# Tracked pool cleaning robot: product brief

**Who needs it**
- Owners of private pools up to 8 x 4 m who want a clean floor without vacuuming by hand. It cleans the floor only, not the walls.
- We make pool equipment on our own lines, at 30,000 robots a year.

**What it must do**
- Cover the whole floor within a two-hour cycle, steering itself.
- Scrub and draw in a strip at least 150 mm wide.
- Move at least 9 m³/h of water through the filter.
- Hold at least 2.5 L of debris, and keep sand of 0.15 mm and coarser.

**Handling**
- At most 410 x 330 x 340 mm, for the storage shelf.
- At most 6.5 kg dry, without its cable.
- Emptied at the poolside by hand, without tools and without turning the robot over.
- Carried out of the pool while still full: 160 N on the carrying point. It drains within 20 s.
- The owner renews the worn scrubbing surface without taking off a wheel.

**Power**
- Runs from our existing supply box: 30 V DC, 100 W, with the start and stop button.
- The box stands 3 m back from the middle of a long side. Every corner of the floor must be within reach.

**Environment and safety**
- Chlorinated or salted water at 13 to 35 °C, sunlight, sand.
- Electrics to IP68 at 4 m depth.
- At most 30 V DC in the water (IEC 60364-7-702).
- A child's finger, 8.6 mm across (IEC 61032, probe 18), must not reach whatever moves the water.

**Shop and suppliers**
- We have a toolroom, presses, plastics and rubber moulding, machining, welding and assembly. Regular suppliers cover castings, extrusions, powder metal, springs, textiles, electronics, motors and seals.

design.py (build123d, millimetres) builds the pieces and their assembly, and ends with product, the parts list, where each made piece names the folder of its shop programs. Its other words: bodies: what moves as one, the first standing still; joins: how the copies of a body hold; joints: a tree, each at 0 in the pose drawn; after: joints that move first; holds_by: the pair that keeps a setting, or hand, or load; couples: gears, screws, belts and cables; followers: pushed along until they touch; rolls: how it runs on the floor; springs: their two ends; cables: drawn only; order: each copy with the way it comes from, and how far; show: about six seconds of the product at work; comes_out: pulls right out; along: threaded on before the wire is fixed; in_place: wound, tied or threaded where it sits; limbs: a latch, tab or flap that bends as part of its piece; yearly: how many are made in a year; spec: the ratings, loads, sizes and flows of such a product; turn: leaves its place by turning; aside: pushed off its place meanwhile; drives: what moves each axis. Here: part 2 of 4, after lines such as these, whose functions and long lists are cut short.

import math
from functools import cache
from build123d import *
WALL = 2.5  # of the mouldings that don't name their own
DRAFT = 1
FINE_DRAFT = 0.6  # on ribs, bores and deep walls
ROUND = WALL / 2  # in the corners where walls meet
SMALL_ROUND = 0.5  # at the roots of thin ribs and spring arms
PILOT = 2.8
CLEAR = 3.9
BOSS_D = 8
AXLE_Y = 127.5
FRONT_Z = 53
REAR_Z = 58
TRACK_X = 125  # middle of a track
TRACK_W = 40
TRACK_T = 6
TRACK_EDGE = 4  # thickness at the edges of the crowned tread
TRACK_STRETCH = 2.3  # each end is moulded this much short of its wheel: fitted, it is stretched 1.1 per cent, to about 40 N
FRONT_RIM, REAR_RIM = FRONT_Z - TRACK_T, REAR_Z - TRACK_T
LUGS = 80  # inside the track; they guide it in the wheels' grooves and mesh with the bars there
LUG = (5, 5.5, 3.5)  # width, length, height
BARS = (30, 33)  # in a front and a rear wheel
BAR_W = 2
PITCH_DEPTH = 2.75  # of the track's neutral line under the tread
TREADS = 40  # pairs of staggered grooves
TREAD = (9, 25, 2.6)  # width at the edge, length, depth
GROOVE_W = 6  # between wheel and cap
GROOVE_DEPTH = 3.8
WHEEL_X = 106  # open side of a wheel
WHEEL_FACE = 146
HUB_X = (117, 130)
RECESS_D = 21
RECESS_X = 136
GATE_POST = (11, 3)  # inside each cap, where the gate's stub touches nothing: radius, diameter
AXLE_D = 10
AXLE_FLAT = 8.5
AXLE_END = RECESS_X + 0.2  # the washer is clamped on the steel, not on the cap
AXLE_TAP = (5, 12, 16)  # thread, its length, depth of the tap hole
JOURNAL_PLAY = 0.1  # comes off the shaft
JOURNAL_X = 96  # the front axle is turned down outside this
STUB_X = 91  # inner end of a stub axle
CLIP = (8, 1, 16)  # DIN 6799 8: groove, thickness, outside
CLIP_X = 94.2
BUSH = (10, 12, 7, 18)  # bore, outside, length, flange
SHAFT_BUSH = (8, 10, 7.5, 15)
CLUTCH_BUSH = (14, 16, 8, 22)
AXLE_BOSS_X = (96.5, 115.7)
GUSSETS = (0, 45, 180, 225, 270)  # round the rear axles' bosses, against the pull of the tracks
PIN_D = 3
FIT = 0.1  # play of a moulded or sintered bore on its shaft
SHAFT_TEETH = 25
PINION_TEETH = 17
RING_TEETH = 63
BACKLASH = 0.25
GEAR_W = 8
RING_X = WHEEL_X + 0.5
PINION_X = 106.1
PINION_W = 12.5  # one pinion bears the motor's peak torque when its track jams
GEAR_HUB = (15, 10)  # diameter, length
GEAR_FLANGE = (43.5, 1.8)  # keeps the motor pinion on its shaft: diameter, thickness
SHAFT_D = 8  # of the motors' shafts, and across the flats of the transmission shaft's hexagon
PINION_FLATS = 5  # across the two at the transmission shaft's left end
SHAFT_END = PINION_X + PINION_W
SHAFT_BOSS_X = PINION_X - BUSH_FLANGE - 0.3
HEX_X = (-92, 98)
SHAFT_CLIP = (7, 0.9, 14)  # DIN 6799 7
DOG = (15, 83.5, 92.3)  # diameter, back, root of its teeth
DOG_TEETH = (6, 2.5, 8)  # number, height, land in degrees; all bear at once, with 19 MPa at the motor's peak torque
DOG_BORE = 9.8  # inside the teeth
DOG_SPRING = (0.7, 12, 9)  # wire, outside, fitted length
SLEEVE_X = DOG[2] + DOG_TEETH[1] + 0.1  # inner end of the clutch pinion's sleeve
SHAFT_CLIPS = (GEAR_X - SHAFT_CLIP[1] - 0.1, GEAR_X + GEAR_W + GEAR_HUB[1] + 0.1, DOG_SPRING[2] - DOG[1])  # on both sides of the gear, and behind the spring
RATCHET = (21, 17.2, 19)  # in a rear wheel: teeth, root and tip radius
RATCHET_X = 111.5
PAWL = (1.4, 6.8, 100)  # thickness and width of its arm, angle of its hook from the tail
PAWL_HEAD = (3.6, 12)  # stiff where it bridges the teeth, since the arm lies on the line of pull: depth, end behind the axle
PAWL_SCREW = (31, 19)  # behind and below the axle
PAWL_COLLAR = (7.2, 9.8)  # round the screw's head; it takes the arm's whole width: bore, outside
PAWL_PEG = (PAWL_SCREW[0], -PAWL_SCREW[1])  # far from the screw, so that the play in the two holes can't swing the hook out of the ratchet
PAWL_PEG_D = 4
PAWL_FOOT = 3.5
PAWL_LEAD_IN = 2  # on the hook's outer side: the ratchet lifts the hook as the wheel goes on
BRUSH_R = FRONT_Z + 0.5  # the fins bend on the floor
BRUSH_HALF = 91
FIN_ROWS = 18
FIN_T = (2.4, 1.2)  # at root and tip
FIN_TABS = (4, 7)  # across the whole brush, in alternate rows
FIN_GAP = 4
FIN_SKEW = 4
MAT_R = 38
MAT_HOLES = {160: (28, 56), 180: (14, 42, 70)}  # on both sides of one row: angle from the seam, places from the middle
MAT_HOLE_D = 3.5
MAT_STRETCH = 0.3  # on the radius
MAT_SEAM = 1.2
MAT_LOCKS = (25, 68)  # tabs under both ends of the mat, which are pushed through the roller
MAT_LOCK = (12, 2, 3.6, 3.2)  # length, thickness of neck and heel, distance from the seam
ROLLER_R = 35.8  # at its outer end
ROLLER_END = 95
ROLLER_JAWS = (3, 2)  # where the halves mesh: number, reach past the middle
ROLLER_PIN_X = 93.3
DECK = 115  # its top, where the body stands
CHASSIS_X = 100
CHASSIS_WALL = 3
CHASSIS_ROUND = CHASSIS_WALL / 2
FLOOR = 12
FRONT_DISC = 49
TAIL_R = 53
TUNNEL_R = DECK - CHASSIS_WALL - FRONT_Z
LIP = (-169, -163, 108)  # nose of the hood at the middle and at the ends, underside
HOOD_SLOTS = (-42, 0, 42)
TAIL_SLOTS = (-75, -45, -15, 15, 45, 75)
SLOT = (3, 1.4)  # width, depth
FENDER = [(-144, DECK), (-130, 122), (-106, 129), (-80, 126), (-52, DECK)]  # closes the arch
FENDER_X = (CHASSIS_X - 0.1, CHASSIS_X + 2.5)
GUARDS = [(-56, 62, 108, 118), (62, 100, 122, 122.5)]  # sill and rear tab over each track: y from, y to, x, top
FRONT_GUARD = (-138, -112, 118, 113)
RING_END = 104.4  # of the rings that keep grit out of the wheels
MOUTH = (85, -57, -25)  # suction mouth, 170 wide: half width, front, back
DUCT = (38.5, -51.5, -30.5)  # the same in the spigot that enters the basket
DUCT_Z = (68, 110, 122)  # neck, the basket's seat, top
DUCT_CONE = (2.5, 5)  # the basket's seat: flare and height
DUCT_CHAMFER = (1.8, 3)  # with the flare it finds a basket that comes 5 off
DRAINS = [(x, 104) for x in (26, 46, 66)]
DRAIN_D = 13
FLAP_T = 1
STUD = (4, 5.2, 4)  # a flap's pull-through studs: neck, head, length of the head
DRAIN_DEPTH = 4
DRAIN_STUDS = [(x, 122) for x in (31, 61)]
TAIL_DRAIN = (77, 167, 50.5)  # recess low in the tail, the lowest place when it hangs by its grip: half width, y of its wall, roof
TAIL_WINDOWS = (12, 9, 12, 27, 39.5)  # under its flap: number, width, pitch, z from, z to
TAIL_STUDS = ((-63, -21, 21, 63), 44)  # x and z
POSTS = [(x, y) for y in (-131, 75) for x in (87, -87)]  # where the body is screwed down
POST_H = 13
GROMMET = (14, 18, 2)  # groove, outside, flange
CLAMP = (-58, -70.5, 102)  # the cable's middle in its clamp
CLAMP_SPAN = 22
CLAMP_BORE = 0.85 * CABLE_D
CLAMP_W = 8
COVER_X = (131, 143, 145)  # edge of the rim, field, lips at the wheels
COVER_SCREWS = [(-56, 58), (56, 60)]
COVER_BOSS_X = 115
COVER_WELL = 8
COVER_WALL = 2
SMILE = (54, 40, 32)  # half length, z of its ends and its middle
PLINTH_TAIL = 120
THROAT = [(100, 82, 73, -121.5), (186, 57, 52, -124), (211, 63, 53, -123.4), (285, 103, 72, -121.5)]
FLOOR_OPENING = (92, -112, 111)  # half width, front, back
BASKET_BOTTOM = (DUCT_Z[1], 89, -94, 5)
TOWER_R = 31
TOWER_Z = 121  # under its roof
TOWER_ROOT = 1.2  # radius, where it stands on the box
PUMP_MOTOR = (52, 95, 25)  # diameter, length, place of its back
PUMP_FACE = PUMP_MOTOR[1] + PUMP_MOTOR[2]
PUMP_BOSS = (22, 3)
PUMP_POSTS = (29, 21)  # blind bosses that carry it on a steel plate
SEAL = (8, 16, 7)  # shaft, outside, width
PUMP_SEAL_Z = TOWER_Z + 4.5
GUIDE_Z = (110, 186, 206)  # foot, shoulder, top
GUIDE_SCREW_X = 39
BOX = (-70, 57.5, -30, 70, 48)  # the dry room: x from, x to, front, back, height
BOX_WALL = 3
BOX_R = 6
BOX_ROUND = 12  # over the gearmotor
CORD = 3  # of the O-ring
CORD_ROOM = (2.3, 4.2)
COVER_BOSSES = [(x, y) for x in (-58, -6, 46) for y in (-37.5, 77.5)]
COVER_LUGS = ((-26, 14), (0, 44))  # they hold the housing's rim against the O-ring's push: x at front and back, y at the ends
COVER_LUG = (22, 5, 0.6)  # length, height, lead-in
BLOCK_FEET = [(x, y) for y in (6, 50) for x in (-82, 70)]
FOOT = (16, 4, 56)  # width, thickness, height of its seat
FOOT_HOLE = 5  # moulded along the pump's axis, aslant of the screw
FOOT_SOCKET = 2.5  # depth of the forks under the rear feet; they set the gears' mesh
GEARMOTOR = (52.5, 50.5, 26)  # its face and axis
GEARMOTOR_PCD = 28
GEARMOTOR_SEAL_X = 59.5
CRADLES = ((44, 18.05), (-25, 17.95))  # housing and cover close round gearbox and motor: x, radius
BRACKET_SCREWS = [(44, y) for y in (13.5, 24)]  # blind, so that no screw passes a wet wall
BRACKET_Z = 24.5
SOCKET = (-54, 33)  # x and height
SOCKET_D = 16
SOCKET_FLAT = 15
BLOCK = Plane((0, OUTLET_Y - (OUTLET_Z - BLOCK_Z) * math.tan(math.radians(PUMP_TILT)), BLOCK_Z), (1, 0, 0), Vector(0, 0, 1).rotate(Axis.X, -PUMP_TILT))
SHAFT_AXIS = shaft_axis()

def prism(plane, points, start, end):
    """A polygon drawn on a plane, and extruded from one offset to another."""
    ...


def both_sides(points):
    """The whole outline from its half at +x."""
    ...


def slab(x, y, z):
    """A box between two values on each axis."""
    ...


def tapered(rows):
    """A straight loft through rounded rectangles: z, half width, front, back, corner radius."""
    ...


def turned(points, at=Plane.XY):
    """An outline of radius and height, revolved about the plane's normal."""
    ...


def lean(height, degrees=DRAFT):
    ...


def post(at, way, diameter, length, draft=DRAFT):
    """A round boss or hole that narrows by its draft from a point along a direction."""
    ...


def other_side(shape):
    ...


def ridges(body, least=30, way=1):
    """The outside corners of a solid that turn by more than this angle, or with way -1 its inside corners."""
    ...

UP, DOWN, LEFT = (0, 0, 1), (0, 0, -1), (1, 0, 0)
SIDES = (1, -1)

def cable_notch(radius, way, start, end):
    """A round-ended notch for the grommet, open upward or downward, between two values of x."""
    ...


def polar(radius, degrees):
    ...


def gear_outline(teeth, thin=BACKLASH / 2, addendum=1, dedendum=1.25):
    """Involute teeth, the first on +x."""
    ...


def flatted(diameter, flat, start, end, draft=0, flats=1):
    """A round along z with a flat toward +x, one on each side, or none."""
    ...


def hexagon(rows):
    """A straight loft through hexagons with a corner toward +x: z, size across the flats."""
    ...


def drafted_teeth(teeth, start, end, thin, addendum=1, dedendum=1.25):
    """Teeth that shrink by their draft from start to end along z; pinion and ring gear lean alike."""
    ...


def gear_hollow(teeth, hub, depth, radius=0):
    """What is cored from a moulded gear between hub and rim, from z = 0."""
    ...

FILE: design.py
def make_wheel_pinion():
    d = SHAFT_D - JOURNAL_PLAY + FIT
    with BuildPart() as pinion:
        add(drafted_teeth(PINION_TEETH, 0, PINION_W, BACKLASH / 2))
        add(gear_hollow(PINION_TEETH, SHAFT_D / 2 + 2.5, PINION_W - WALL), mode=Mode.SUBTRACT)
        add([flatted(d, (d + PINION_FLATS + FIT) / 2, PINION_W / 2, end, -FINE_DRAFT, 2) for end in (-1, PINION_W + 1)], mode=Mode.SUBTRACT)
        add(turned([(0, 0), (d / 2 + 0.5, 0), (d / 2 - 0.1, 0.6), (0, 0.6)]), mode=Mode.SUBTRACT)  # lead-in
    return pinion.part


def dog_teeth(diameter):
    """Saw teeth on z = 0, whose square faces lead clockwise."""
    count, height, land = DOG_TEETH
    with BuildPart() as tooth:
        for angle, top in ((0, height), (land, height), (360 / count - land - 1, 0)):
            with BuildSketch(Plane.XZ.rotated((0, 0, angle))):
                Polygon((DOG_BORE / 3, -0.5), (diameter, -0.5), (diameter, top), (DOG_BORE / 3, top), align=None)
        loft(ruled=True)
    with BuildPart() as teeth:
        with PolarLocations(0, count):
            add(tooth.part)
        add(Pos(0, 0, -1) * ring(DOG_BORE, diameter, height + 2), mode=Mode.INTERSECT)
    return teeth.part


def make_clutch_dog():
    """It slides on the hexagon, and is built along z as it lies along -x; so is the clutch pinion."""
    d, back, root = DOG
    size, more = SHAFT_D + 2 * FIT, 2 * lean(root - back, FINE_DRAFT)
    with BuildPart() as dog:
        add([post((0, 0, root), DOWN, d, root - back, FINE_DRAFT), Pos(0, 0, root) * dog_teeth(d - 0.6)])
        add(hexagon([(back, size + more), (root - 0.5, size), (root, size + 0.3)]), mode=Mode.SUBTRACT)
    return dog.part


def make_clutch_pinion():
    """It is loose on the shaft, and its sleeve runs in the right wall's bush."""
    d, r, middle = CLUTCH_BUSH[0] - JOURNAL_PLAY, (SHAFT_D - JOURNAL_PLAY + FIT) / 2, (SLEEVE_X + SHAFT_END) / 2
    mouth = r + lean(middle - SLEEVE_X, FINE_DRAFT)
    with BuildPart() as pinion:
        add(drafted_teeth(PINION_TEETH, PINION_X, SHAFT_END, BACKLASH / 2))
        add(Pos(0, 0, PINION_X) * gear_hollow(PINION_TEETH, d / 2, PINION_W - WALL), mode=Mode.SUBTRACT)
        add(post((0, 0, PINION_X), DOWN, d, PINION_X - SLEEVE_X, FINE_DRAFT))
        add(Pos(0, 0, SLEEVE_X) * Rot(180, 0, 0) * dog_teeth(d - 0.6))
        add(turned([(0, SLEEVE_X), (mouth + 0.4, SLEEVE_X), (mouth, SLEEVE_X + 0.5), (r, middle), (mouth, SHAFT_END), (0, SHAFT_END)]), mode=Mode.SUBTRACT)
    return pinion.part


def make_clutch_spring():
    wire, outside, length = DOG_SPRING
    return ring(outside - 2 * wire, outside, length)


def make_pawl():
    """Its x points to the tail and its y down. The hook gives way forward, and is drawn into the ratchet in reverse."""
    (thick, width, angle), (_, root, tip), (depth, neck) = PAWL, RATCHET, PAWL_HEAD
    inner, end, top = tip + 0.4, PAWL_SCREW[0] - 3.9, RATCHET_X + width
    point, heel, pull = (Vector(polar(r, angle)) for r in (root + 0.15, inner, (root + tip) / 2))
    on_arm = lambda x, side: (x, pull.Y + (inner + thick / 2 - pull.Y) * (x - pull.X) / (end - pull.X) + side * thick / 2)
    throat, nose = Vector(on_arm(neck - 4, -1)), heel.X - 4.5
    with BuildPart() as pawl:
        with BuildSketch(Plane.XY.offset(RATCHET_X)) as outline:
            with BuildLine():
                Polyline(throat, on_arm(end, -1), on_arm(end, 1), on_arm(neck, 1), (2, inner + depth), (heel.X, inner + depth), (nose, inner + 0.5), (nose, inner), point - (0.6, 0), point, heel)
                ThreePointArc(heel, (0, inner), throat)
            make_face()
            for at, radius in ((heel, SMALL_ROUND), (on_arm(neck, 1), neck)):
                fillet(outline.vertices().sort_by_distance(at)[0], radius)
            with Locations(PAWL_SCREW):
                Circle(PAWL_COLLAR[1] / 2)
        extrude(amount=width, taper=FINE_DRAFT)
        add(turned([(0, top - PAWL_LEAD_IN), (root, top - PAWL_LEAD_IN), (tip + 0.3, top), (0, top)]), mode=Mode.SUBTRACT)
        add(post((*PAWL_SCREW, RATCHET_X + PAWL_FOOT), UP, PAWL_COLLAR[0], width, -DRAFT), mode=Mode.SUBTRACT)
        with BuildSketch(Plane.XY.offset(RATCHET_X)):
            with Locations((Vector(PAWL_SCREW) + PAWL_PEG) / 2):
                RectangleRounded(11, PAWL_SCREW[1] - PAWL_PEG[1] + 10, 3)
        extrude(amount=PAWL_FOOT, taper=DRAFT)
        add([post((*at, RATCHET_X), UP, d, PAWL_FOOT, 0) for at, d in ((PAWL_SCREW, CLEAR), (PAWL_PEG, PAWL_PEG_D + FIT))], mode=Mode.SUBTRACT)
    return pawl.part


def make_transmission_gear():
    size, half = SHAFT_D + FIT, (GEAR_W + GEAR_HUB[1]) / 2
    mouth = size + 2 * lean(half, FINE_DRAFT)
    with BuildPart() as gear:
        extrude(gear_outline(SHAFT_TEETH), amount=GEAR_W)
        add([post((0, 0, GEAR_W), UP, *GEAR_FLANGE), post((0, 0, GEAR_W), UP, *GEAR_HUB)])
        fillet(gear.edges().sort_by_distance((0, GEAR_HUB[0] / 2, GEAR_W + GEAR_FLANGE[1]))[0], ROUND)
        add(gear_hollow(SHAFT_TEETH, GEAR_HUB[0] / 2 - 0.3, GEAR_W - WALL + GEAR_FLANGE[1], ROUND), mode=Mode.SUBTRACT)
        add(hexagon([(0, mouth + 1), (0.6, mouth), (half, size), (2 * half, mouth)]), mode=Mode.SUBTRACT)
    return gear.part


def axle_bore(flats):
    """The left front wheel drives the brush by two flats, and the right one idles; a stub axle has one flat."""
    return flatted(AXLE_D - JOURNAL_PLAY + FIT, AXLE_FLAT + FIT / 2, HUB_X[0] - 1, AXLE_END + 1, flats=flats)


def wheel(radius, bars, flats):
    """Wheels and caps are built along z as they lie along x. The rim ends in the floor of the track's groove."""
    web, groove = TRACK_X - GROOVE_W / 2, radius - GROOVE_DEPTH
    inside = radius - 2.6
    hub = AXLE_D / 2 + 2.3
    with BuildPart() as body:
        add(turned([(0, HUB_X[0]), (hub, HUB_X[0]), (hub + 0.3, web - 3), (inside - 0.25, web - 3), (inside, WHEEL_X), (radius, WHEEL_X), (radius - 0.2, web), (groove - 0.3, web), (groove - 0.45, HUB_X[1] + 4),
                    (groove - 0.9, HUB_X[1] + 4.6), (groove - 2.3, HUB_X[1] + 4.6), (groove - 2.7, web), (hub + 0.2, web), (hub, HUB_X[1]), (0, HUB_X[1])]))
        rib = [(hub - 1, -0.9), (groove - 1, -0.9), (groove - 1, 0.9), (hub - 1, 0.9)]
        with BuildSketch(Plane.XY.offset(web)):
            with PolarLocations(0, 6):
                Polygon(*rib, align=None)
        extrude(amount=GROOVE_W - 1, taper=DRAFT)
        with BuildSketch(Plane.XY.offset(web)):  # bars in the groove, between the track's lugs
            with PolarLocations(0, bars):
                Polygon(*[(r, way * w / 2) for r, w, way in ((groove - 1, BAR_W + 1, -1), (radius - 0.3, BAR_W, -1), (radius - 0.3, BAR_W, 1), (groove - 1, BAR_W + 1, 1))], align=None)
        extrude(amount=GROOVE_W - 0.3, taper=DRAFT)
        add(axle_bore(flats), mode=Mode.SUBTRACT)
    return body.part


def wheel_cap(radius, flats):
    edge, groove, bore = TRACK_X + GROOVE_W / 2, radius - GROOVE_DEPTH, RECESS_D / 2
    with BuildPart() as cap:
        with BuildSketch(Plane.XZ) as section:
            with BuildLine():
                Polyline((radius - 2.5, WHEEL_FACE - 2.6), (radius - 2.5, WHEEL_FACE - 1.6), (radius - 0.9, WHEEL_FACE - 1.6), (radius - 0.2, WHEEL_FACE - 2.6),
                         (radius, edge + 1), (radius - 0.8, edge), (groove + 0.4, edge), (groove + 0.05, edge + 0.6), (groove - 0.1, WHEEL_FACE - 4.6))
                ThreePointArc((groove - 0.1, WHEEL_FACE - 4.6), (28, WHEEL_FACE - 2.9), (bore + WALL, WHEEL_FACE - 3.4))
                Polyline((bore + WALL, WHEEL_FACE - 3.4), (bore + WALL - 0.3, RECESS_X - WALL), (AXLE_D / 2 + 3, RECESS_X - WALL), (AXLE_D / 2 + 2.8, HUB_X[1]), (0, HUB_X[1]), (0, RECESS_X), (bore - 0.6, RECESS_X), (bore - 0.3, WHEEL_FACE - 2), (bore + 1, WHEEL_FACE - 0.6), (19, WHEEL_FACE))
                ThreePointArc((19, WHEEL_FACE), (33, WHEEL_FACE - 0.7), (radius - 3.5, WHEEL_FACE - 2.2))
                Line((radius - 3.5, WHEEL_FACE - 2.2), (radius - 2.5, WHEEL_FACE - 2.6))
            make_face()
            inside = [(groove, WHEEL_FACE - 4.6), (bore + WALL, WHEEL_FACE - 3.4), (AXLE_D / 2 + 3, RECESS_X - WALL), (bore - 0.6, RECESS_X)]
            fillet([section.vertices().sort_by_distance(at)[0] for at in inside], ROUND)
        revolve(axis=Axis.Z)
        add(post((GATE_POST[0], 0, edge), UP, GATE_POST[1], RECESS_X - WALL - edge, -DRAFT))
        add(axle_bore(flats), mode=Mode.SUBTRACT)
    return cap.part


def make_rear_wheel():
    web, (count, root, tip) = TRACK_X - GROOVE_W / 2 - 3, RATCHET
    faces = [WHEEL_TURN + PAWL[2] - 0.3 + 360 * k / count for k in range(count)]
    with BuildPart() as body:
        add(wheel(REAR_RIM, BARS[1], 1))
        add(Pos(0, 0, RING_X) * ring(80, 2 * REAR_RIM - 2, web - RING_X) - drafted_teeth(RING_TEETH, RING_X, web, -BACKLASH / 2, 1.2, 0.85))
        with BuildSketch(Plane.XY.offset(web)):  # ratchet for the pawl on the right side
            Polygon(*[polar(r, a + more) for a in faces for r, more in ((tip, -2), (tip, 0), (root, 0))], align=None)
            Circle(root - 2.2, mode=Mode.SUBTRACT)
        extrude(amount=RATCHET_X - web, taper=FINE_DRAFT)
        on_web = body.edges().filter_by_position(Axis.Z, web - 0.01, web + 0.01)
        fillet([edge for edge in on_web if root - 3 < (edge @ 0 - (0, 0, web)).length < tip + 1], SMALL_ROUND)  # small enough to clear the pawl
    return body.part


def make_front_wheel():
    return wheel(FRONT_RIM, BARS[0], 2)


def make_idler_wheel():
    return wheel(FRONT_RIM, BARS[0], 0)


def make_rear_wheel_cap():
    return wheel_cap(REAR_RIM, 1)


def make_front_wheel_cap():
    return wheel_cap(FRONT_RIM, 0)


def round_the_wheels(depth, half=AXLE_Y - TRACK_STRETCH):
    """The outline of a track in y and z, at a depth under its tread; half is half the distance between its bends."""
    front = lambda a: Vector(-half, FRONT_Z) + polar(FRONT_Z - depth, a)
    rear = lambda a: Vector(half, REAR_Z) + polar(REAR_Z - depth, a)
    top = 90 + 2 * math.degrees(math.atan((REAR_Z - FRONT_Z) / (2 * half)))
    with BuildSketch() as outline:
        with BuildLine():
            Line(front(-90), rear(-90))
            ThreePointArc(rear(-90), rear(0), rear(top))
            Line(rear(top), front(top))
            ThreePointArc(front(top), front(180), front(-90))
        make_face()
    return outline.sketch


def band(rows, *half):
    """A straight loft through such outlines: x, depth."""
    outlines = [Plane.YZ.offset(x) * round_the_wheels(depth, *half) for x, depth in rows]
    with BuildPart() as body:
        loft(outlines, ruled=True)
    return body.part


def along_track(depth, count):
    """Evenly spaced planes on a line of the track, from under the front axle on; their normals point outward."""
    path = (Plane.YZ * round_the_wheels(depth)).wire()
    start = path.param_at_point((0, TRACK_STRETCH - AXLE_Y, depth))
    planes = []
    for k in range(count):
        at, heading = path @ ((start + k / count) % 1), path % ((start + k / count) % 1)
        out = at - Vector(0, min(max(at.Y, -AXLE_Y), AXLE_Y), (FRONT_Z + REAR_Z) / 2)
        normal = Vector(LEFT).cross(heading)
        planes.append(Plane(at, ((-1) ** k, 0, 0), normal if normal.dot(out) > 0 else -normal))
    return planes


def make_track():
    half, seat, crown_x = TRACK_W / 2, TRACK_T + 0.2, 10
    width, length, depth = TREAD
    with BuildPart() as groove:  # from the edge at +x toward the middle, z is outward
        for x, wide, deep in ((half + 1, width, depth + 1), (half - 0.45 * length, 0.75 * width, depth), (half - length, 1.6, 0.8)):
            with BuildSketch(Plane.YZ.offset(x)):
                Polygon((-wide / 2 - 0.4, 1), (-wide / 4, -deep), (wide / 4, -deep), (wide / 2 + 0.4, 1), align=None)
        loft(ruled=True)
    with BuildPart() as lug:
        for z, less in ((PITCH_DEPTH - seat + 0.5, -0.3), (PITCH_DEPTH - seat - LUG[2], 0.6)):
            with BuildSketch(Plane.XY.offset(z)):
                Rectangle(LUG[0] - less, LUG[1] - 2 * less)
        loft()
    grooves, lugs = [at * groove.part for at in along_track(0, 2 * TREADS)], [at * lug.part for at in along_track(PITCH_DEPTH, LUGS)]
    with BuildPart() as track:
        add(band([(-half, TRACK_T - TRACK_EDGE), (-crown_x, 0), (crown_x, 0), (half, TRACK_T - TRACK_EDGE)]))
        add(band([(-half, seat - 0.2), (0, seat), (half, seat - 0.2)]), mode=Mode.SUBTRACT)
        add(grooves, mode=Mode.SUBTRACT)
        add(lugs)
    return track.part


def axle_end(start, flats):
    """Journal, flats and tapped end of an axle, from start to AXLE_END along z."""
    r, (thread, length, depth) = (AXLE_D - JOURNAL_PLAY) / 2, AXLE_TAP
    core = (thread - 0.8) / 2
    with BuildPart() as end:
        add(turned([(0, start), (r, start), (r, AXLE_END - 0.5), (r - 0.5, AXLE_END), (thread / 2, AXLE_END), (thread / 2, AXLE_END - length), (core, AXLE_END - length), (core, AXLE_END - depth), (0, AXLE_END - depth - core * 0.6)]))
        for side in SIDES[:flats]:
            add(slab(sorted((side * (AXLE_FLAT - AXLE_D / 2), side * 6)), (-6, 6), (HUB_X[0], AXLE_END + 1)), mode=Mode.SUBTRACT)
    return end.part


def make_front_axle():
    with BuildPart() as axle:
        add(post((0, 0, -JOURNAL_X), UP, AXLE_D, 2 * JOURNAL_X, 0))
        add([axle_end(JOURNAL_X, 2), axle_end(JOURNAL_X, 0).mirror(Plane.XY)])
        add(post((-6, 0, ROLLER_PIN_X), LEFT, PIN_D, 12, 0), mode=Mode.SUBTRACT)
    return axle.part


def clip_groove(clip, start):
    groove, thickness, _ = clip
    return Pos(0, 0, start - 0.05) * ring(groove, 12, thickness + 0.1)


def make_stub_axle():
    with BuildPart() as axle:
        add(axle_end(STUB_X, 1))
        chamfer(axle.edges().group_by(Axis.Z)[0], 0.5)
        add(clip_groove(CLIP, CLIP_X), mode=Mode.SUBTRACT)
    return axle.part


def make_transmission_shaft():
    r = (SHAFT_D - JOURNAL_PLAY) / 2
    with BuildPart() as shaft:
        add(hexagon([(z, SHAFT_D) for z in HEX_X]))
        add(turned([(0, -SHAFT_END), (r - 0.5, -SHAFT_END), (r, 0.5 - SHAFT_END), (r, SHAFT_END - 0.5), (r - 0.5, SHAFT_END), (0, SHAFT_END)]))
        with PolarLocations(0, 2):
            add(slab((PINION_FLATS / 2, 6), (-6, 6), (PINION_X, SHAFT_END + 1)), mode=Mode.SUBTRACT)
        add([clip_groove(SHAFT_CLIP, z) for z in SHAFT_CLIPS], mode=Mode.SUBTRACT)
    return shaft.part


def roller_r(z):
    return ROLLER_R - lean(BRUSH_HALF - z, FINE_DRAFT)


def roller_bore(z):
    return roller_r(0) - 1.9 - lean(z, 0.7)


def lock_slots(reach):
    """Where the mat's tabs pass through one half of the roller."""
    length, neck, _, offset = MAT_LOCK
    return [slab((ROLLER_R - 5, reach), (y - neck / 2 - 0.2, y + neck / 2 + 0.2), (z - length / 2 - 0.5, z + length / 2 + 0.5)) for z in MAT_LOCKS for y in (offset, -offset)]


def make_brush_roller():
    """One half. The halves mesh in the middle of the axle, and a pin drives the left one."""
    hub, web, (jaws, reach) = AXLE_D / 2 + 2.6, ROLLER_END - 7, ROLLER_JAWS
    with BuildPart() as roller:
        add(turned([(roller_r(-reach), -reach), (ROLLER_R, BRUSH_HALF), (MAT_R, BRUSH_HALF), (MAT_R, BRUSH_HALF + 2), (ROLLER_R - 1, ROLLER_END), (ROLLER_R - 3, ROLLER_END), (ROLLER_R - 3.2, BRUSH_HALF - 0.4, ROUND), (hub + 1, BRUSH_HALF - 0.4, ROUND), (hub + 0.8, ROLLER_END),
                    (AXLE_D / 2 + 0.5, ROLLER_END), ((AXLE_D + FIT) / 2, ROLLER_END - 0.5), ((AXLE_D + FIT) / 2, web - 4), (AXLE_D / 2 + 0.25, web - 20), (AXLE_D / 2 + 0.8, web - 21), (hub - 0.3, web - 21), (hub, web, ROUND), (roller_bore(web), web, ROUND), (roller_bore(-reach), -reach)]))
        with BuildSketch(Plane.XY.offset(reach + 0.1)):  # gaps for the other half's jaws
            with PolarLocations(0, jaws):
                Polygon(*[polar(r, a) for r, a in ((20, -0.05), (50, -0.05), (50, 180 / jaws + 0.05), (20, 180 / jaws + 0.05))], align=None)
        extrude(amount=-2 * reach - 1, taper=-DRAFT, mode=Mode.SUBTRACT)
        add(prism(Plane.YZ, both_sides([(PIN_D / 2 + 0.05, BRUSH_HALF), (PIN_D / 2 + 0.15, ROLLER_END)]), -40, 40), mode=Mode.SUBTRACT)  # for the cross pin, right through the flange
        add([post((*polar(20, a), web - 1), UP, 12, 6) for a in (45, 135, 225, 315)], mode=Mode.SUBTRACT)  # it floods and drains here
        add(lock_slots(MAT_R), mode=Mode.SUBTRACT)
    return roller.part


def make_brush_mat():
    """It wraps round the roller with its seam at +x; the owner pulls its tabs out to change it."""
    fins, locks = [], []
    for row in range(FIN_ROWS):
        count = FIN_TABS[row % 2]
        pitch = (2 * BRUSH_HALF + FIN_GAP) / count
        for k in range(count):
            at = Plane.XY.rotated((0, 0, 360 * (row + 0.5) / FIN_ROWS)).offset((k - (count - 1) / 2) * pitch)
            section = [(MAT_R - 1, -FIN_T[0] / 2), (BRUSH_R, -FIN_T[1] / 2), (BRUSH_R, FIN_T[1] / 2), (MAT_R - 1, FIN_T[0] / 2)]
            fins.append(at * (Rot(FIN_SKEW, 0, 0) * prism(Plane.XY, section, (FIN_GAP - pitch) / 2, (pitch - FIN_GAP) / 2)))
    length, neck, heel, offset = MAT_LOCK
    for z in MAT_LOCKS:
        under = roller_bore(z) - 0.55
        half = [(MAT_R - 1, neck / 2), (under, neck / 2), (under, heel / 2), (under - 0.6, heel / 2), (under - 4, neck / 4)]
        tab = prism(Plane.XY, [*half, *((x, -y) for x, y in reversed(half))], -length / 2, length / 2)
        locks += [Pos(0, y, side * z) * tab for y in (offset, -offset) for side in SIDES]
    with BuildPart() as mat:
        add(post((0, 0, -BRUSH_HALF), UP, 2 * MAT_R, 2 * BRUSH_HALF, 0))
        add(fins)
        add(post((0, 0, -BRUSH_HALF), UP, 2 * BRUSH_R + 4, 2 * BRUSH_HALF, 0), mode=Mode.INTERSECT)
        add(turned([(0, -BRUSH_HALF), *((roller_r(abs(z)) - MAT_STRETCH, z) for z in (-BRUSH_HALF, 0, BRUSH_HALF)), (0, BRUSH_HALF)]), mode=Mode.SUBTRACT)
        add(slab((0, MAT_R + 1), (-MAT_SEAM / 2, MAT_SEAM / 2), (-BRUSH_HALF, BRUSH_HALF)), mode=Mode.SUBTRACT)
        add([post((*polar(MAT_R + 1, a), side * z), (*polar(-1, a), 0), MAT_HOLE_D, 6) for a, places in MAT_HOLES.items() for z in places for side in SIDES], mode=Mode.SUBTRACT)
        add(locks)
    return mat.part


def cylinder_x(y, z, radius, half=110):
    return post((-half, y, z), LEFT, 2 * radius, 2 * half, 0)


def between_walls(low, high):
    """The room between the side walls, by its half width at the floor and at the deck."""
    slope = (high - low) / (DECK - FLOOR)
    return prism(Plane.XZ, both_sides([(low - slope * 40, FLOOR - 40), (high + slope * 40, DECK + 40)]), -220, 220)


WALL_X = (CHASSIS_X - 3.7, CHASSIS_X - 2.6)  # inner face of a side wall at its thick and its thin edge
TAIL_GAP = 0.25  # beside the rear cover


@cache
def tunnel(w):
    """The room that the brush turns in, grown by w."""
    r = TUNNEL_R + w
    with BuildPart() as body:
        with BuildSketch(Plane.YZ):
            with BuildLine():
                Polyline((-AXLE_Y, FRONT_Z + r), (-200, FRONT_Z + r), (-200, -10), (-AXLE_Y + r + lean(FRONT_Z + 10, 2), -10), (-AXLE_Y + r, FRONT_Z))
                RadiusArc((-AXLE_Y + r, FRONT_Z), (-AXLE_Y, FRONT_Z + r), -r)
            make_face()
        extrude(amount=110, both=True)
    return body.part


def chimney_row(z, w):
    """The bore of the basket's chimney at a height, grown by w, as a row for tapered."""
    w -= lean(z - BASKET_BOTTOM[0])
    return z, DUCT[0] + 4.2 + w, DUCT[1] - 3.7 - w, DUCT[2] + 3.7 + w, 7 + w


@cache
def duct(w):
    """The inlet duct's bore, grown by w. Its outside has a cone for the basket under the spigot."""
    (neck, seat, top), (flare, height), (across_it, along_it) = DUCT_Z, DUCT_CONE, DUCT_CHAMFER
    half, front, back = MOUTH
    inset = lambda z: lean(z - FLOOR, FINE_DRAFT) + 0.2
    row = lambda z, x, a, b, g=w: (z, x + 1.2 * g, a - g, b + g, 5 + g)
    wide = lambda z, x: row(z, x, front + inset(z), back - inset(z))
    narrow = lambda z, g=w: row(z, DUCT[0] - lean(z - seat), DUCT[1] + lean(z - seat), DUCT[2] - lean(z - seat), g)
    foot = [row(FLOOR - 1, *MOUTH), wide(FLOOR + 10, half - 1), wide(neck, DUCT[0] + 4.5)]
    if w < WALL:
        return tapered([*foot, wide(seat - 1, DUCT[0] + 4), narrow(seat + height + 0.5), narrow(top + 1)])
    cone = tapered([chimney_row(seat, flare), chimney_row(seat + height, 0)])
    return tapered([*foot, wide(seat, DUCT[0] + 4)]) + cone + tapered([narrow(seat), narrow(top - along_it), narrow(top, w - across_it)])


def pillar(x, y, top):
    """A hollow pillar on the floor, and its hollow."""
    height = top - FLOOR
    return post((x, y, FLOOR + 1), UP, 13.4 + 2 * lean(height, FINE_DRAFT), height - 1, FINE_DRAFT), post((x, y, FLOOR), UP, 8.8 + 2 * lean(height, FINE_DRAFT), height - WALL, FINE_DRAFT)


def niche(x, y):
    """A fold in the side wall that carries a rear post, and its hollow."""
    side, top = math.copysign(1, x), DECK - WALL
    with BuildPart() as fold:
        for z, r in ((FLOOR + 1, 6.5 + lean(top - FLOOR, FINE_DRAFT)), (top, 6.5)):
            with BuildSketch(Plane.XY.offset(z)) as plan:
                with Locations(((x - side * r + side * (CHASSIS_X - 1)) / 2, y)):
                    Rectangle(CHASSIS_X - 1 - abs(x) + r, 2 * r)
                fillet([v for v in plan.vertices() if abs(v.X) < abs(x)], CHASSIS_ROUND + WALL)
        loft()
    with BuildPart() as hollow:
        with BuildSketch(Plane.YZ.offset(x - side * 4)):
            with Locations((y, (FLOOR + CHASSIS_WALL + top - WALL) / 2)):
                Rectangle(8, top - WALL - FLOOR - CHASSIS_WALL - 0.8)
        extrude(amount=side * 17.5, taper=-DRAFT)
        fillet([edge for edge in hollow.edges() if abs(edge.center().X) < CHASSIS_X], CHASSIS_ROUND)
    return fold.part, hollow.part


def drain_pocket(side, w):
    """The recess under the floor that shelters a drain flap, grown by w."""
    y = DRAIN_STUDS[0][1]
    with BuildPart() as pocket:
        add(tapered([(FLOOR + bool(w), 33 + w, y - 31 - w, y + 8 + w, 5 + w), (FLOOR + DRAIN_DEPTH + w, 32.5 + w, y - 30.5 - w, y + 7.5 + w, 5 + w)]))
        fillet(pocket.edges().group_by(Axis.Z)[-1], ROUND + w / 4)
    return Pos(side * DRAINS[1][0], 0, 0) * pocket.part


def tail_recess(w):
    """The recess that shelters the tail flap, or the step that it makes in the tub, w thick."""
    half, y, roof = TAIL_DRAIN
    if w:
        more = lean(roof + w - FLOOR)
        return tapered([(FLOOR + 1, half + w + more, y - w - more, 200, w), (roof + w, half + w, y - w, 200, w)]) & cylinder_x(AXLE_Y, REAR_Z, TAIL_R - 1)
    with BuildPart() as recess:
        with BuildSketch(Plane.XZ.offset(-y)):
            with Locations((0, roof / 2)):
                RectangleRounded(2 * half, roof, 2)
        extrude(amount=-20, taper=-DRAFT)
        fillet(recess.edges().group_by(Axis.Y)[0], 1)
    return recess.part


def tail_windows():
    """The openings under the tail flap, and the holes for its studs."""
    (count, width, pitch, low, high), (studs, z), y = TAIL_WINDOWS, TAIL_STUDS, TAIL_DRAIN[1]
    with BuildPart() as windows:
        with BuildSketch(Plane.XZ.offset(-y)):
            with Locations((0, (low + high) / 2)):
                with GridLocations(pitch, 1, count, 1):
                    RectangleRounded(width, high - low, 1.5)
        extrude(amount=CHASSIS_WALL + 1, taper=DRAFT)
    return [*windows.solids(), *(post((x, y, z), (0, -1, 0), STUD[0], CHASSIS_WALL + 1, 0) for x in studs)]


def grit_ring(r, at):
    """The ring on a side wall beside a wheel."""
    root = CHASSIS_X - 0.5
    return turned([(r - 5, root), (r, root), (r, CHASSIS_X), (r - 0.3, RING_END), (r - 2.3, RING_END), (r - 2.6, CHASSIS_X, ROUND), (r - 5, CHASSIS_X)], at)


def rear_wheel_shield(side):
    """Ring, gussets and the wall under the floor that close a rear wheel's open side; the ring ends at the wall's niche."""
    at, root = Plane((0, AXLE_Y, REAR_Z), (0, 1, 0), (side, 0, 0)), CHASSIS_X - 0.5
    rim = grit_ring(TAIL_R, at) - at * prism(Plane.XY, [(0, 0), polar(2 * TAIL_R, 152), polar(2 * TAIL_R, -152)], root - 1, WHEEL_X)
    apron = prism(Plane.XZ, [(side * x, z) for x, z in ((CHASSIS_X - 2.6, 0), (CHASSIS_X, 0), (CHASSIS_X, FLOOR + 1), (CHASSIS_X - 3, FLOOR + 1))], -200, 0) & cylinder_x(AXLE_Y, REAR_Z, TAIL_R)
    with BuildPart() as gusset:
        for r, top in ((BUSH[3] / 2 - 1, WHEEL_X + 3), (TAIL_R - 7, CHASSIS_X + 1)):
            tip = 1 - lean(top - root)
            with BuildSketch(Plane.YZ.offset(r)):
                Polygon((-1, root), (1, root), (tip, top), (-tip, top), align=None)
        loft()
    return [rim, apron, *(at * (Rot(0, 0, side * angle) * gusset.part) for angle in GUSSETS)]


def pawl_seat(place):
    """A point of the pawl's foot, on the right side."""
    return -RATCHET_X, AXLE_Y + place[0], REAR_Z - place[1]


def boss(at, way, length):
    """A screw boss from its mouth to its root, and its pilot hole."""
    return post(at, way, BOSS_D - 0.4, length, -FINE_DRAFT), post(at, way, PILOT, length - 0.5, 0)


def clamp_seats():
    return [(CLAMP[0] + side * CLAMP_SPAN / 2, CLAMP[1], CLAMP[2] - 1) for side in (1, -1)]


@cache
def tub():
    """The inside of the chassis, open at the top and over the rear axle."""
    with BuildPart() as room:
        add(slab((-110, 110), (-AXLE_Y, AXLE_Y), (FLOOR + CHASSIS_WALL, 150)))
        add(cylinder_x(AXLE_Y, REAR_Z, TAIL_R - CHASSIS_WALL) & slab((-110, 110), (0, 200), (FLOOR + CHASSIS_WALL, 150)))
        add(slab((-110, 110), (0, 200), (REAR_Z, 150)))
        add(tunnel(CHASSIS_WALL), mode=Mode.SUBTRACT)
        add(between_walls(*WALL_X), mode=Mode.INTERSECT)
        add([tail_recess(CHASSIS_WALL), *(niche(x, y)[0] for x, y in POSTS[2:])], mode=Mode.SUBTRACT)
        fillet([edge for edge in ridges(room.part, 25) if edge.center().Z < DECK - 5 and edge.center().Y < AXLE_Y + TAIL_R], CHASSIS_ROUND)
    return room.part


def hood_crown(w):
    """The hood's swell in the front recess, w inside it."""
    with BuildPart() as body:
        with BuildSketch(Plane.YZ):
            with BuildLine():
                back = THROAT[0][3] - 2 - w
                ThreePointArc((-166 + w, DECK - 1.2 * w), (-146, DECK + 4.5 - w), (back - 0.5, DECK + 6 - w))
                Polyline((back - 0.5, DECK + 6 - w), (back, DECK - 2 - w), (-166 + w, DECK - 2 - w), (-166 + w, DECK - 1.2 * w))
            make_face()
        extrude(amount=64 - w, both=True)
        if w == CHASSIS_WALL:
            fillet([edge for edge in body.edges() if edge.center().Z > DECK - w], CHASSIS_ROUND)
    return body.part

def make_chassis():
    nose, corner, under = LIP
    wide = (-CHASSIS_X, CHASSIS_X)
    with BuildPart() as blank:
        add(prism(Plane.YZ, [(-AXLE_Y, FLOOR), (AXLE_Y, FLOOR), (AXLE_Y + 8, DECK - 5), (PLINTH_TAIL - 2, DECK), (corner + 3, DECK), (corner + 4, under - 4), (-150, 88), (-AXLE_Y, 80)], *wide))
        add([cylinder_x(-AXLE_Y, FRONT_Z, FRONT_DISC, CHASSIS_X), cylinder_x(AXLE_Y, REAR_Z, TAIL_R, CHASSIS_X)])
        with BuildSketch(Plane.XY.offset(under)):  # the hood's lip
            with BuildLine():
                ThreePointArc((-CHASSIS_X, corner), (0, nose), (CHASSIS_X, corner))
                Polyline((CHASSIS_X, corner), (CHASSIS_X, -150), (-CHASSIS_X, -150), (-CHASSIS_X, corner))
            make_face()
        extrude(amount=DECK - under)
        add(slab((-110, 110), (-200, 200), (-10, FLOOR)), mode=Mode.SUBTRACT)
    with BuildPart() as brush_room:
        add(tunnel(0))
        add(between_walls(*reversed(WALL_X)), mode=Mode.INTERSECT)
        with BuildSketch(Plane.XY.offset(under)):  # the lip hangs into it
            with BuildLine():
                ThreePointArc((-CHASSIS_X, corner + 2.5), (0, nose + 2.5), (CHASSIS_X, corner + 2.5))
                Polyline((CHASSIS_X, corner + 2.5), (CHASSIS_X, -210), (-CHASSIS_X, -210), (-CHASSIS_X, corner + 2.5))
            make_face()
        extrude(amount=8, mode=Mode.SUBTRACT)
        fillet([edge for edge in ridges(brush_room.part) if edge.center().Z > 0 and edge.center().Y > nose], CHASSIS_ROUND)

    # Each feature is a solid and its hollow; those that stand on the floor or a side wall have a round root
    on, off = [], [hood_crown(CHASSIS_WALL), tail_recess(0), *(niche(x, y)[1] for x, y in POSTS[2:])]
    rooted = [(duct(WALL) - slab((-110, 110), (-100, 0), (0, FLOOR + 1)), duct(0)), *(pillar(x, y, FOOT[2] - 15) for x, y in BLOCK_FEET)]
    rooted += [(drain_pocket(side, CHASSIS_WALL), drain_pocket(side, 0)) for side in (1, -1)]
    features = [boss((x, y, DECK + POST_H), DOWN, POST_H + (2.6 if y > 0 else 0.2)) for x, y in POSTS]
    features += [boss((x, y, FOOT[2]), DOWN, 15.5) for x, y in BLOCK_FEET]
    features += [(boss(seat, DOWN, 42)[0] - tunnel(1), boss(seat, DOWN, 18)[1]) for seat in clamp_seats()]
    off += [post((x, y, z - 50), UP, 5, 29.5) for x, y, z in clamp_seats()]  # cored from the brush's tunnel
    x, y, z = CLAMP  # two notched ribs under the cable
    half, ribs = CLAMP_SPAN / 2 - 1, [y + way * (CLAMP_W / 2 - 1.1) for way in SIDES]
    notch = prism(Plane.XZ, [(x + dx, z + dz) for dx, dz in both_sides([(2.4, -CLAMP_BORE / 2), (5.4, 0)])], -y - CLAMP_W, -y + CLAMP_W)
    on += [Pos(x, 0, 0) * tapered([(z - 42, half, v - 1.35, v + 1.35, 0.5), (z - 1, half, v - 0.9, v + 0.9, 0.5)]) - [tunnel(1), notch] for v in ribs]
    features += [boss(pawl_seat(PAWL_SCREW), LEFT, RATCHET_X - WALL_X[1] - 0.1)]
    on += [post(pawl_seat(PAWL_PEG), LEFT, PAWL_PEG_D + 1.4, RATCHET_X - CHASSIS_X + 0.5, -FINE_DRAFT), post(pawl_seat(PAWL_PEG), (-1, 0, 0), PAWL_PEG_D, PAWL_FOOT - 0.5)]
    off += tail_windows()
    off += [post((side * x, y, FLOOR + DRAIN_DEPTH - 1), UP, d, 5, 0) for d, places in ((DRAIN_D, DRAINS), (STUD[0], DRAIN_STUDS)) for x, y in places for side in (1, -1)]
    for side in (1, -1):
        out, back = (side, 0, 0), (-side, 0, 0)
        rooted += [boss((side * COVER_BOSS_X, y, z), back, COVER_BOSS_X - CHASSIS_X + 0.5) for y, z in COVER_SCREWS]
        for y, z in ((-AXLE_Y, FRONT_Z), (AXLE_Y, REAR_Z)):
            rooted += [(post((side * AXLE_BOSS_X[0], y, z), out, BUSH[3] + 0.6, AXLE_BOSS_X[1] - AXLE_BOSS_X[0]), post((side * 90, y, z), out, BUSH[1], 30, 0))]
            r, end = BUSH[3] / 2 + 0.3, DECK - 2 if y < 0 else FLOOR + 2  # its pad runs on along the draft
            step = z + math.copysign(r, end - z)
            pad = [(CHASSIS_X - 1, z), (AXLE_BOSS_X[0], z), (AXLE_BOSS_X[0], step), (AXLE_BOSS_X[0] - lean(abs(end - step), FINE_DRAFT), end), (CHASSIS_X - 1, end)]
            on += [prism(Plane.XZ, [(side * x, h) for x, h in pad], -y - r, -y + r)]
        at, bush = (SHAFT_AXIS.Y, SHAFT_AXIS.Z), SHAFT_BUSH if side > 0 else CLUTCH_BUSH
        features += [(post((side * (CHASSIS_X - 1), *at), out, bush[3] + 0.5, SHAFT_BOSS_X - CHASSIS_X + 1), post((side * 90, *at), out, bush[1], 30, 0))]
        on += [grit_ring(FRONT_DISC, Plane((0, -AXLE_Y, FRONT_Z), z_dir=out)) - slab((-110, 110), (-200, 0), (-10, FLOOR))]
        on += rear_wheel_shield(side)
        for a, b, reach, top in GUARDS:
            on += [prism(Plane.XZ, [(side * x, *rest) for x, *rest in ((CHASSIS_X - 2, DECK - 3), (CHASSIS_X + 3, DECK - 3), (CHASSIS_X + 3.3, top - 3.4, ROUND), (reach, top - 3), (reach - 1, top - 0.6), (CHASSIS_X + 0.4, top), (CHASSIS_X + 0.2, DECK), (CHASSIS_X - 2, DECK))], -b, -a)]
        a, b, reach, top = FRONT_GUARD
        with BuildPart() as wedge:
            for x, less, low, high in ((CHASSIS_X - 0.5, 0, top - 3.4, top), (reach, 5, top - 3, top - 1)):
                with BuildSketch(Plane.YZ.offset(side * x)):
                    Polygon((a + less, low), (b - less, low), (b - less, high), (a + less, high), align=None)
            loft()
        with BuildPart() as fender:
            with BuildSketch(Plane.YZ.offset(side * FENDER_X[0])):
                with BuildLine():
                    Spline(*FENDER)
                    Polyline(FENDER[-1], (FENDER[-1][0], DECK - 3), (FENDER[0][0], DECK - 3), FENDER[0])
                make_face()
            extrude(amount=FENDER_X[1] - FENDER_X[0], dir=out)
        on += [wedge.part, fender.part]
    off += [cable_notch(GROMMET[0] / 2, 1, -110, -99), cable_notch(GROMMET[1] / 2 + 0.2, 1, -FENDER_X[0], -95)]
    off += [prism(Plane.YZ, [(-162, DECK + 0.2), (-146, DECK + 4.5 - SLOT[1]), (-131, DECK + 5.8 - SLOT[1]), (-131, 125), (-162, 125)], x - SLOT[0] / 2, x + SLOT[0] / 2) for x in HOOD_SLOTS]
    with BuildPart() as chassis:
        add(blank.part)
        add([tub(), brush_room.part], mode=Mode.SUBTRACT)
        add([solid for solid, _ in rooted])
        fillet([edge for edge in chassis.edges(Select.NEW) if edge.center().Z < 2 * FLOOR or abs(edge.center().X) > WALL_X[1] + 1], CHASSIS_ROUND)
        add(hood_crown(0))
        fillet(chassis.edges(Select.NEW).sort_by(Axis.Y)[-1], ROUND)
        add(on + [solid for solid, _ in features])
        add(off + [hole for _, hole in rooted + features], mode=Mode.SUBTRACT)
    return chassis.part


def tail(w):
    """The rear cover's side view as a solid, w inside its skin."""
    r = TAIL_R - w
    at = lambda a: Vector(AXLE_Y, REAR_Z) + polar(r, a)
    with BuildPart() as body:
        with BuildSketch(Plane.YZ):
            with BuildLine():
                Spline(*(at(a) for a in range(0, 71, 10)))
                Polyline(at(70), (PLINTH_TAIL + 2 - w / 3, DECK - w), (FLOOR_OPENING[2] - 2 - w, DECK - w), (FLOOR_OPENING[2] - 2 - w, REAR_Z - w), at(0) - (0, w), *([at(0)] if w else []))
            make_face()
        extrude(amount=CHASSIS_X + w, both=True)
    return body.part


def make_rear_cover():
    at = lambda r, a: Vector(AXLE_Y, REAR_Z) + polar(r, a)
    floor = TAIL_R - SLOT[1]
    with BuildPart() as slots:
        for x in TAIL_SLOTS:
            with BuildSketch(Plane.YZ.offset(x)):
                with BuildLine():
                    ThreePointArc(at(floor, 10), at(floor, 40), at(floor, 64))
                    Polyline(at(floor, 64), at(TAIL_R + 3, 68), at(TAIL_R + 16, 40), at(TAIL_R + 3, 8), at(floor, 10))
                make_face()
            extrude(amount=SLOT[0] / 2, both=True)
    with BuildPart() as cover:
        add(tail(0))
        add([tail(CHASSIS_WALL), slots.part], mode=Mode.SUBTRACT)
        edge = AXLE_Y + TAIL_R - CHASSIS_WALL  # a lip inside the chassis's tail
        add(prism(Plane.YZ, [(edge - 1.7, REAR_Z - 3), (edge - 0.4, REAR_Z - 3), (edge - 0.15, REAR_Z), (edge + 1, REAR_Z), (edge, REAR_Z + 14), (edge - 2, REAR_Z + 14)], -90, 90))
        for x, y in POSTS[2:]:  # ears over the rear posts
            add(slab(sorted((x * 0.9, math.copysign(CHASSIS_X, x))), (y - 8, FLOOR_OPENING[2]), (DECK - WALL, DECK)))
            add(post((x, y, DECK - 4), UP, BOSS_D + 1, 6, 0), mode=Mode.SUBTRACT)
        add(between_walls(*(x - TAIL_GAP for x in WALL_X)), mode=Mode.INTERSECT)
    return cover.part


@cache
def side_cover_body(w):
    """The left cover, w inside its skin."""
    rim, field, lip = COVER_X
    wheels = [(-AXLE_Y, FRONT_Z), (AXLE_Y, REAR_Z)]
    with BuildPart() as body:
        add(band([(rim - w, TRACK_T + 0.9 + w), (lip - w, TRACK_T + 1.2 + w)], AXLE_Y))
        add(slab((120, 150), (-AXLE_Y + 20 + w, AXLE_Y - 22 - w), (0, 120)), mode=Mode.INTERSECT)
        add([post((rim - 4, y, z), LEFT, 2 * (z - TRACK_T + 1 + w), 20, -DRAFT) for y, z in wheels], mode=Mode.SUBTRACT)
        dish = slab((field - w, 150), (-AXLE_Y, AXLE_Y), (0, 120))
        for y, z in wheels:
            r = z - TRACK_T + 4 - w
            dish -= turned([(0, field - w), (r + 10, field - w), (r, lip - w + 0.01), (r, 151), (0, 151)], Plane((0, y, z), z_dir=LEFT))
        add(dish, mode=Mode.SUBTRACT)
        add([post((COVER_BOSS_X + WALL - w * WALL / 2, y, z), LEFT, COVER_WELL - 0.6 + 2 * w, 35, -FINE_DRAFT) for y, z in COVER_SCREWS], mode=Mode.SUBTRACT)
    return body.part


def side_cover():
    half, ends, middle = SMILE
    field = COVER_X[1]
    with BuildPart() as smile:
        for x, top, bottom, reach in ((field + 0.2, ends + 3, middle - 2, half + 2), (field - 1.1, middle + 2, middle + 0.5, half - 10)):
            with BuildSketch(Plane.YZ.offset(x)):
                with BuildLine():
                    tip = ends - (half + 2 - reach) / 4
                    ThreePointArc((-reach, tip), (0, bottom), (reach, tip + 2))
                    ThreePointArc((reach, tip + 2), (0, top), (-reach, tip))
                make_face()
        loft(ruled=True)
    with BuildPart() as hollow:
        add(side_cover_body(COVER_WALL))
        fillet([edge for edge in ridges(hollow.part) if edge.center().X > COVER_X[0]], COVER_WALL / 2)
    with BuildPart() as cover:
        add(side_cover_body(0))
        add([post((COVER_BOSS_X, y, z), LEFT, COVER_WELL + 3.4, 18, -FINE_DRAFT) for y, z in COVER_SCREWS])
        add([hollow.part, smile.part], mode=Mode.SUBTRACT)
        for y, z in COVER_SCREWS:
            add([post((COVER_BOSS_X + WALL, y, z), LEFT, COVER_WELL - 0.6, 35, -FINE_DRAFT), post((COVER_BOSS_X - 1, y, z), LEFT, CLEAR, 6, 0)], mode=Mode.SUBTRACT)
    return cover.part


def make_left_side_cover():
    return side_cover()


def make_right_side_cover():
    return other_side(side_cover())


def make_cable_clamp():
    r, half, side_y = CLAMP_BORE / 2, CLAMP_SPAN / 2, CLAMP_W / 2
    with BuildPart() as clamp:
        add(slab((-half - 4.5, half + 4.5), (-side_y, side_y), (-1, 2)))
        add(post((0, -side_y, 0), (0, 1, 0), 2 * r + 5, CLAMP_W, 0))
        add([post((0, -5, 0), (0, 1, 0), 2 * r, 10, 0), slab((-20, 20), (-5, 5), (-10, -1)), slab((-r, r), (-5, 5), (-2, 0))], mode=Mode.SUBTRACT)
        add([post((side * half, 0, -2), UP, CLEAR, 6, 0) for side in (1, -1)], mode=Mode.SUBTRACT)
    return clamp.part


def flap(half, length, studs, wall, hem=6):
    """A rubber flap under z = 0, with studs at y = 0, one hem from its edge, that are pulled up through a wall."""
    neck, head, tip = STUD[0] / 2, STUD[1] / 2, wall + STUD[2]
    with BuildPart() as sheet:
        with BuildSketch():
            with Locations((0, length / 2 - hem)):
                RectangleRounded(2 * half, length, 4)
        extrude(amount=-FLAP_T)
        with Locations(*[(x, 0) for x in studs]):
            add(turned([(0, 0), (neck, 0), (neck, wall), (head, wall), (head, wall + 0.5), (neck - 1, tip), (0, tip)]))
    return sheet.part


def make_drain_flap():
    return flap(31, 35, [x - DRAINS[1][0] for x, _ in DRAIN_STUDS], CHASSIS_WALL)


def make_tail_flap():
    return flap(TAIL_DRAIN[0] - 1.5, 26.4, TAIL_STUDS[0], CHASSIS_WALL + 0.2, 5.4)


# The motor block and the pump are built with z along the pump's axis.
def box_plan(g, z):
    """A row's worth of the dry room, grown by g: the plan at a height."""
    x0, x1, front, back, _ = BOX
    return z, (x1 - x0) / 2 + g, front - g, back + g, BOX_R + g


def block_loft(rows):
    """A straight loft through the dry room's plan: growth and height."""
    return Pos((BOX[0] + BOX[1]) / 2, 0, 0) * tapered([box_plan(g, z) for g, z in rows])


@cache
def housing_body(w):
    """Box and pump tower, w outside the dry room."""
    height, back = BOX[4], BOX[3]
    grow, r = lean(height, FINE_DRAFT), BOX_ROUND + w
    low, high = TOWER_R - BOX_WALL + w, TOWER_Z + w
    with BuildPart() as body:
        add(block_loft([(w + grow, -1 if w < BOX_WALL else 0), (w, height + w)]))
        if not w:
            fillet(body.edges().group_by(Axis.Z)[-1], BOX_WALL / 2)
        corner = slab((-90, 80), (back - BOX_ROUND, back + 10), (height - BOX_ROUND, height + 10))
        add(corner - cylinder_x(back - BOX_ROUND, height - BOX_ROUND, r + 0.05), mode=Mode.SUBTRACT)
        add(turned([(0, height - 1), (low + lean(high - height, FINE_DRAFT), height - 1), (low, high, BOX_WALL / 2 + w), (0, high)]))
        if w == BOX_WALL:
            fillet(body.edges(Select.NEW), TOWER_ROOT)
    return body.part


def gearmotor_screws():
    """The gearbox's four holes, about its axis."""
    return [polar(GEARMOTOR_PCD / 2, a) for a in (0, 90, 180, 270)]


def pump_posts():
    return [(a * PUMP_POSTS[0], b * PUMP_POSTS[1]) for b in SIDES for a in SIDES]


def socket_plane():
    """The outer face of the front wall at the socket, its normal outward."""
    x, z = SOCKET
    slope = lean(BOX[4], FINE_DRAFT) / (BOX[4] + BOX_WALL)
    return Plane((x, BOX[2] - BOX_WALL - slope * (BOX[4] + BOX_WALL - z), z), (0, slope, 1), (0, -1, slope))


def foot_middles():
    return [BLOCK.to_local_coords(Vector(x, y, FOOT[2] + FOOT[1] / 2)) for x, y in BLOCK_FEET]


def foot_fork(x, y):
    """It stands under a rear foot, open outward, and takes the chassis's boss."""
    side, seat = math.copysign(1, x), FOOT[2]
    slot = lambda z, half: (z, 10 + half, y - half, y + half, half - 0.05)
    half = (BOSS_D - 0.1) / 2
    room = Pos(x + side * 10, 0, 0) * tapered([slot(seat - FOOT_SOCKET, half + 0.6), slot(seat - FOOT_SOCKET + 0.8, half), slot(seat, half)])
    return slab(sorted((x - side * (FOOT[0] / 2 + 3), x + side * 3)), (y - half - 2, y + half + 2), (seat - FOOT_SOCKET, seat)) - room


def cradle(x, radius, rows):
    """A rib across the gearmotor with its round seat: z, half thickness, y from and y to of each end."""
    return Pos(x, 0, 0) * tapered([(*row, 0.3) for row in rows]) - cylinder_x(*GEARMOTOR[1:], radius)


def seal_seat(start, end):
    """A parallel bore along z from its shoulder, with a lead-in of 20 degrees."""
    r = SEAL[1] / 2
    return [(0, start), (r, start), (r, end - 1), (r + lean(1, 20), end), (0, end)]


def make_motor_housing():
    _, y, z = GEARMOTOR
    gap, depth = CORD_ROOM
    mouth, top, ceiling = lean(BOX[4], FINE_DRAFT) + gap, TOWER_Z + BOX_WALL, BOX[4] + 0.5
    seal_r, wall = SEAL[1] / 2, BOX[1] + BOX_WALL
    pump_end, gear_end = PUMP_SEAL_Z + 2 * SEAL[2] + 1, GEARMOTOR_SEAL_X + SEAL[2] + 1
    posts = [(boss((x, v, h), UP, ceiling - h)[0], post((x, v, h), UP, PILOT + 0.2, 21, FINE_DRAFT)) for places, h in ((BRACKET_SCREWS, BRACKET_Z), (pump_posts(), PUMP_MOTOR[2])) for x, v in places]
    with BuildPart() as groove:  # for the O-ring
        add(block_loft([(mouth + 0.5, -0.01), (mouth, 0.6), (mouth, depth)]))
        fillet(groove.edges().group_by(Axis.Z)[-1], CORD / 5)
    with BuildPart() as housing:
        add(housing_body(BOX_WALL))
        add(block_loft([(mouth + WALL, 0), (mouth + WALL - 0.2, depth + 2.4)]))
        fillet(housing.edges(Select.NEW).group_by(Axis.Z)[-1], ROUND)
        add(post((wall - 1, y, z), LEFT, 2 * seal_r + 6, gear_end - wall + 1))
        fillet(housing.edges().sort_by_distance((wall, y + seal_r, z))[0], ROUND)
        add([post((x, v, 0), UP, BOSS_D, 16.5) for x, v in COVER_BOSSES])
        add([slab((x - 1, x + 1), sorted((v, v * 0.8 if v < 0 else v - 6)), (1, 15)) for x, v in COVER_BOSSES])
        with BuildSketch(Plane.XY.offset(FOOT[2]), mode=Mode.PRIVATE) as feet:  # they lie level in the chassis
            with Locations(*[(x - math.copysign(3, x), v) for x, v in BLOCK_FEET]):
                RectangleRounded(FOOT[0], FOOT[0], 2)
        add([BLOCK.to_local_coords(foot) for foot in extrude(feet.sketch, amount=FOOT[1], mode=Mode.PRIVATE).solids()])
        add([BLOCK.to_local_coords(foot_fork(x, v)) for x, v in BLOCK_FEET[2:]])
        add(turned([(0, top), (PUMP_BOSS[0] / 2 + 3.5, top), (seal_r + 3.3, top + 4, ROUND), (seal_r + 3, pump_end), (0, pump_end)]))
        fillet(housing.edges().sort_by_distance((0, PUMP_BOSS[0] / 2 + 3.5, top))[0], ROUND)
        with BuildSketch(Plane.XY.offset(GUIDE_Z[0])):  # bosses for the flow guide, on webs
            Rectangle(2 * GUIDE_SCREW_X, 2)
            with Locations((GUIDE_SCREW_X, 0), (-GUIDE_SCREW_X, 0)):
                Circle(BOSS_D / 2 - 0.2)
        extrude(amount=-16, taper=-DRAFT)
        add([housing_body(0), groove.part], mode=Mode.SUBTRACT)
        for (x, radius), start in zip(CRADLES, (BRACKET_SCREWS[0][1], y - 22)):
            add(cradle(x, radius, [(z + 3, 0.9, start, BOX[3] + 2), (ceiling, 1.15, start - 0.4, BOX[3] + 2)]) & housing_body(1))
        add([solid for solid, _ in posts])
        fillet([edge for edge in ridges(housing.part, way=-1) if abs(edge.center().Z - BOX[4]) < 0.01], 1)
        with BuildSketch(Plane.XY.offset(TOWER_Z)):  # ribs that centre the pump motor
            with PolarLocations(PUMP_MOTOR[0] / 2 + 1.6, 4, 45):
                Rectangle(3, 2.4)
        extrude(amount=-40, taper=FINE_DRAFT)
        pilot = PUMP_BOSS[0] / 2 + 0.1
        holes = [post((0, 0, TOWER_Z), UP, SEAL[0] + 1.5, 10, 0), turned(seal_seat(PUMP_SEAL_Z, pump_end))]
        holes += [turned([(0, TOWER_Z), (pilot + 0.5, TOWER_Z), (pilot, TOWER_Z + 0.5), (pilot, PUMP_FACE + PUMP_BOSS[1] + 0.6), (0, PUMP_FACE + PUMP_BOSS[1] + 0.6)])]
        holes += [post((BOX[1] - 1, y, z), LEFT, SEAL[0] + 1.5, 5, 0), turned(seal_seat(GEARMOTOR_SEAL_X, gear_end), Plane((0, y, z), z_dir=LEFT))]
        holes += [post((x, v, 0), UP, PILOT + 0.15, 14.5, FINE_DRAFT) for x, v in COVER_BOSSES] + [hole for _, hole in posts]
        holes += [post((side * GUIDE_SCREW_X, 0, GUIDE_Z[0]), DOWN, PILOT + 0.15, 14.5, FINE_DRAFT) for side in (1, -1)]
        holes += [post(at - (0, 0, 3), UP, FOOT_HOLE, 7, 0) for at in foot_middles()]
        holes += [socket_plane() * flatted(SOCKET_D + 0.2, SOCKET_FLAT + 0.2, -BOX_WALL - 1, 1)]
        add(holes, mode=Mode.SUBTRACT)
    return housing.part


def cover_lugs(rim):
    """Two on each side of the cover; rim is the growth of the housing's outer edge."""
    (length, height, lead_in), face = COVER_LUG, rim + FIT
    levels = [(-lean(abs(z)), z) for z in (-BOX_WALL, 0, height)]
    bars = [Pos(x, 0, 0) * tapered([(z, length / 2 + g, BOX[2] - 20, BOX[3] + 20, 1) for g, z in levels]) for x in COVER_LUGS[0]]
    bars += [tapered([(z, 20 - BOX[0], y - length / 2 - g, y + length / 2 + g, 1) for g, z in levels]) for y in COVER_LUGS[1]]
    with BuildPart() as lugs:
        add(bars)
        add(block_loft([(face + WALL + g, z) for g, z in levels]), mode=Mode.INTERSECT)
        add(block_loft([(face, 0), (face + lean(height - 1.5, FINE_DRAFT), height - 1.5), (face + lead_in, height)]), mode=Mode.SUBTRACT)
    return lugs.part
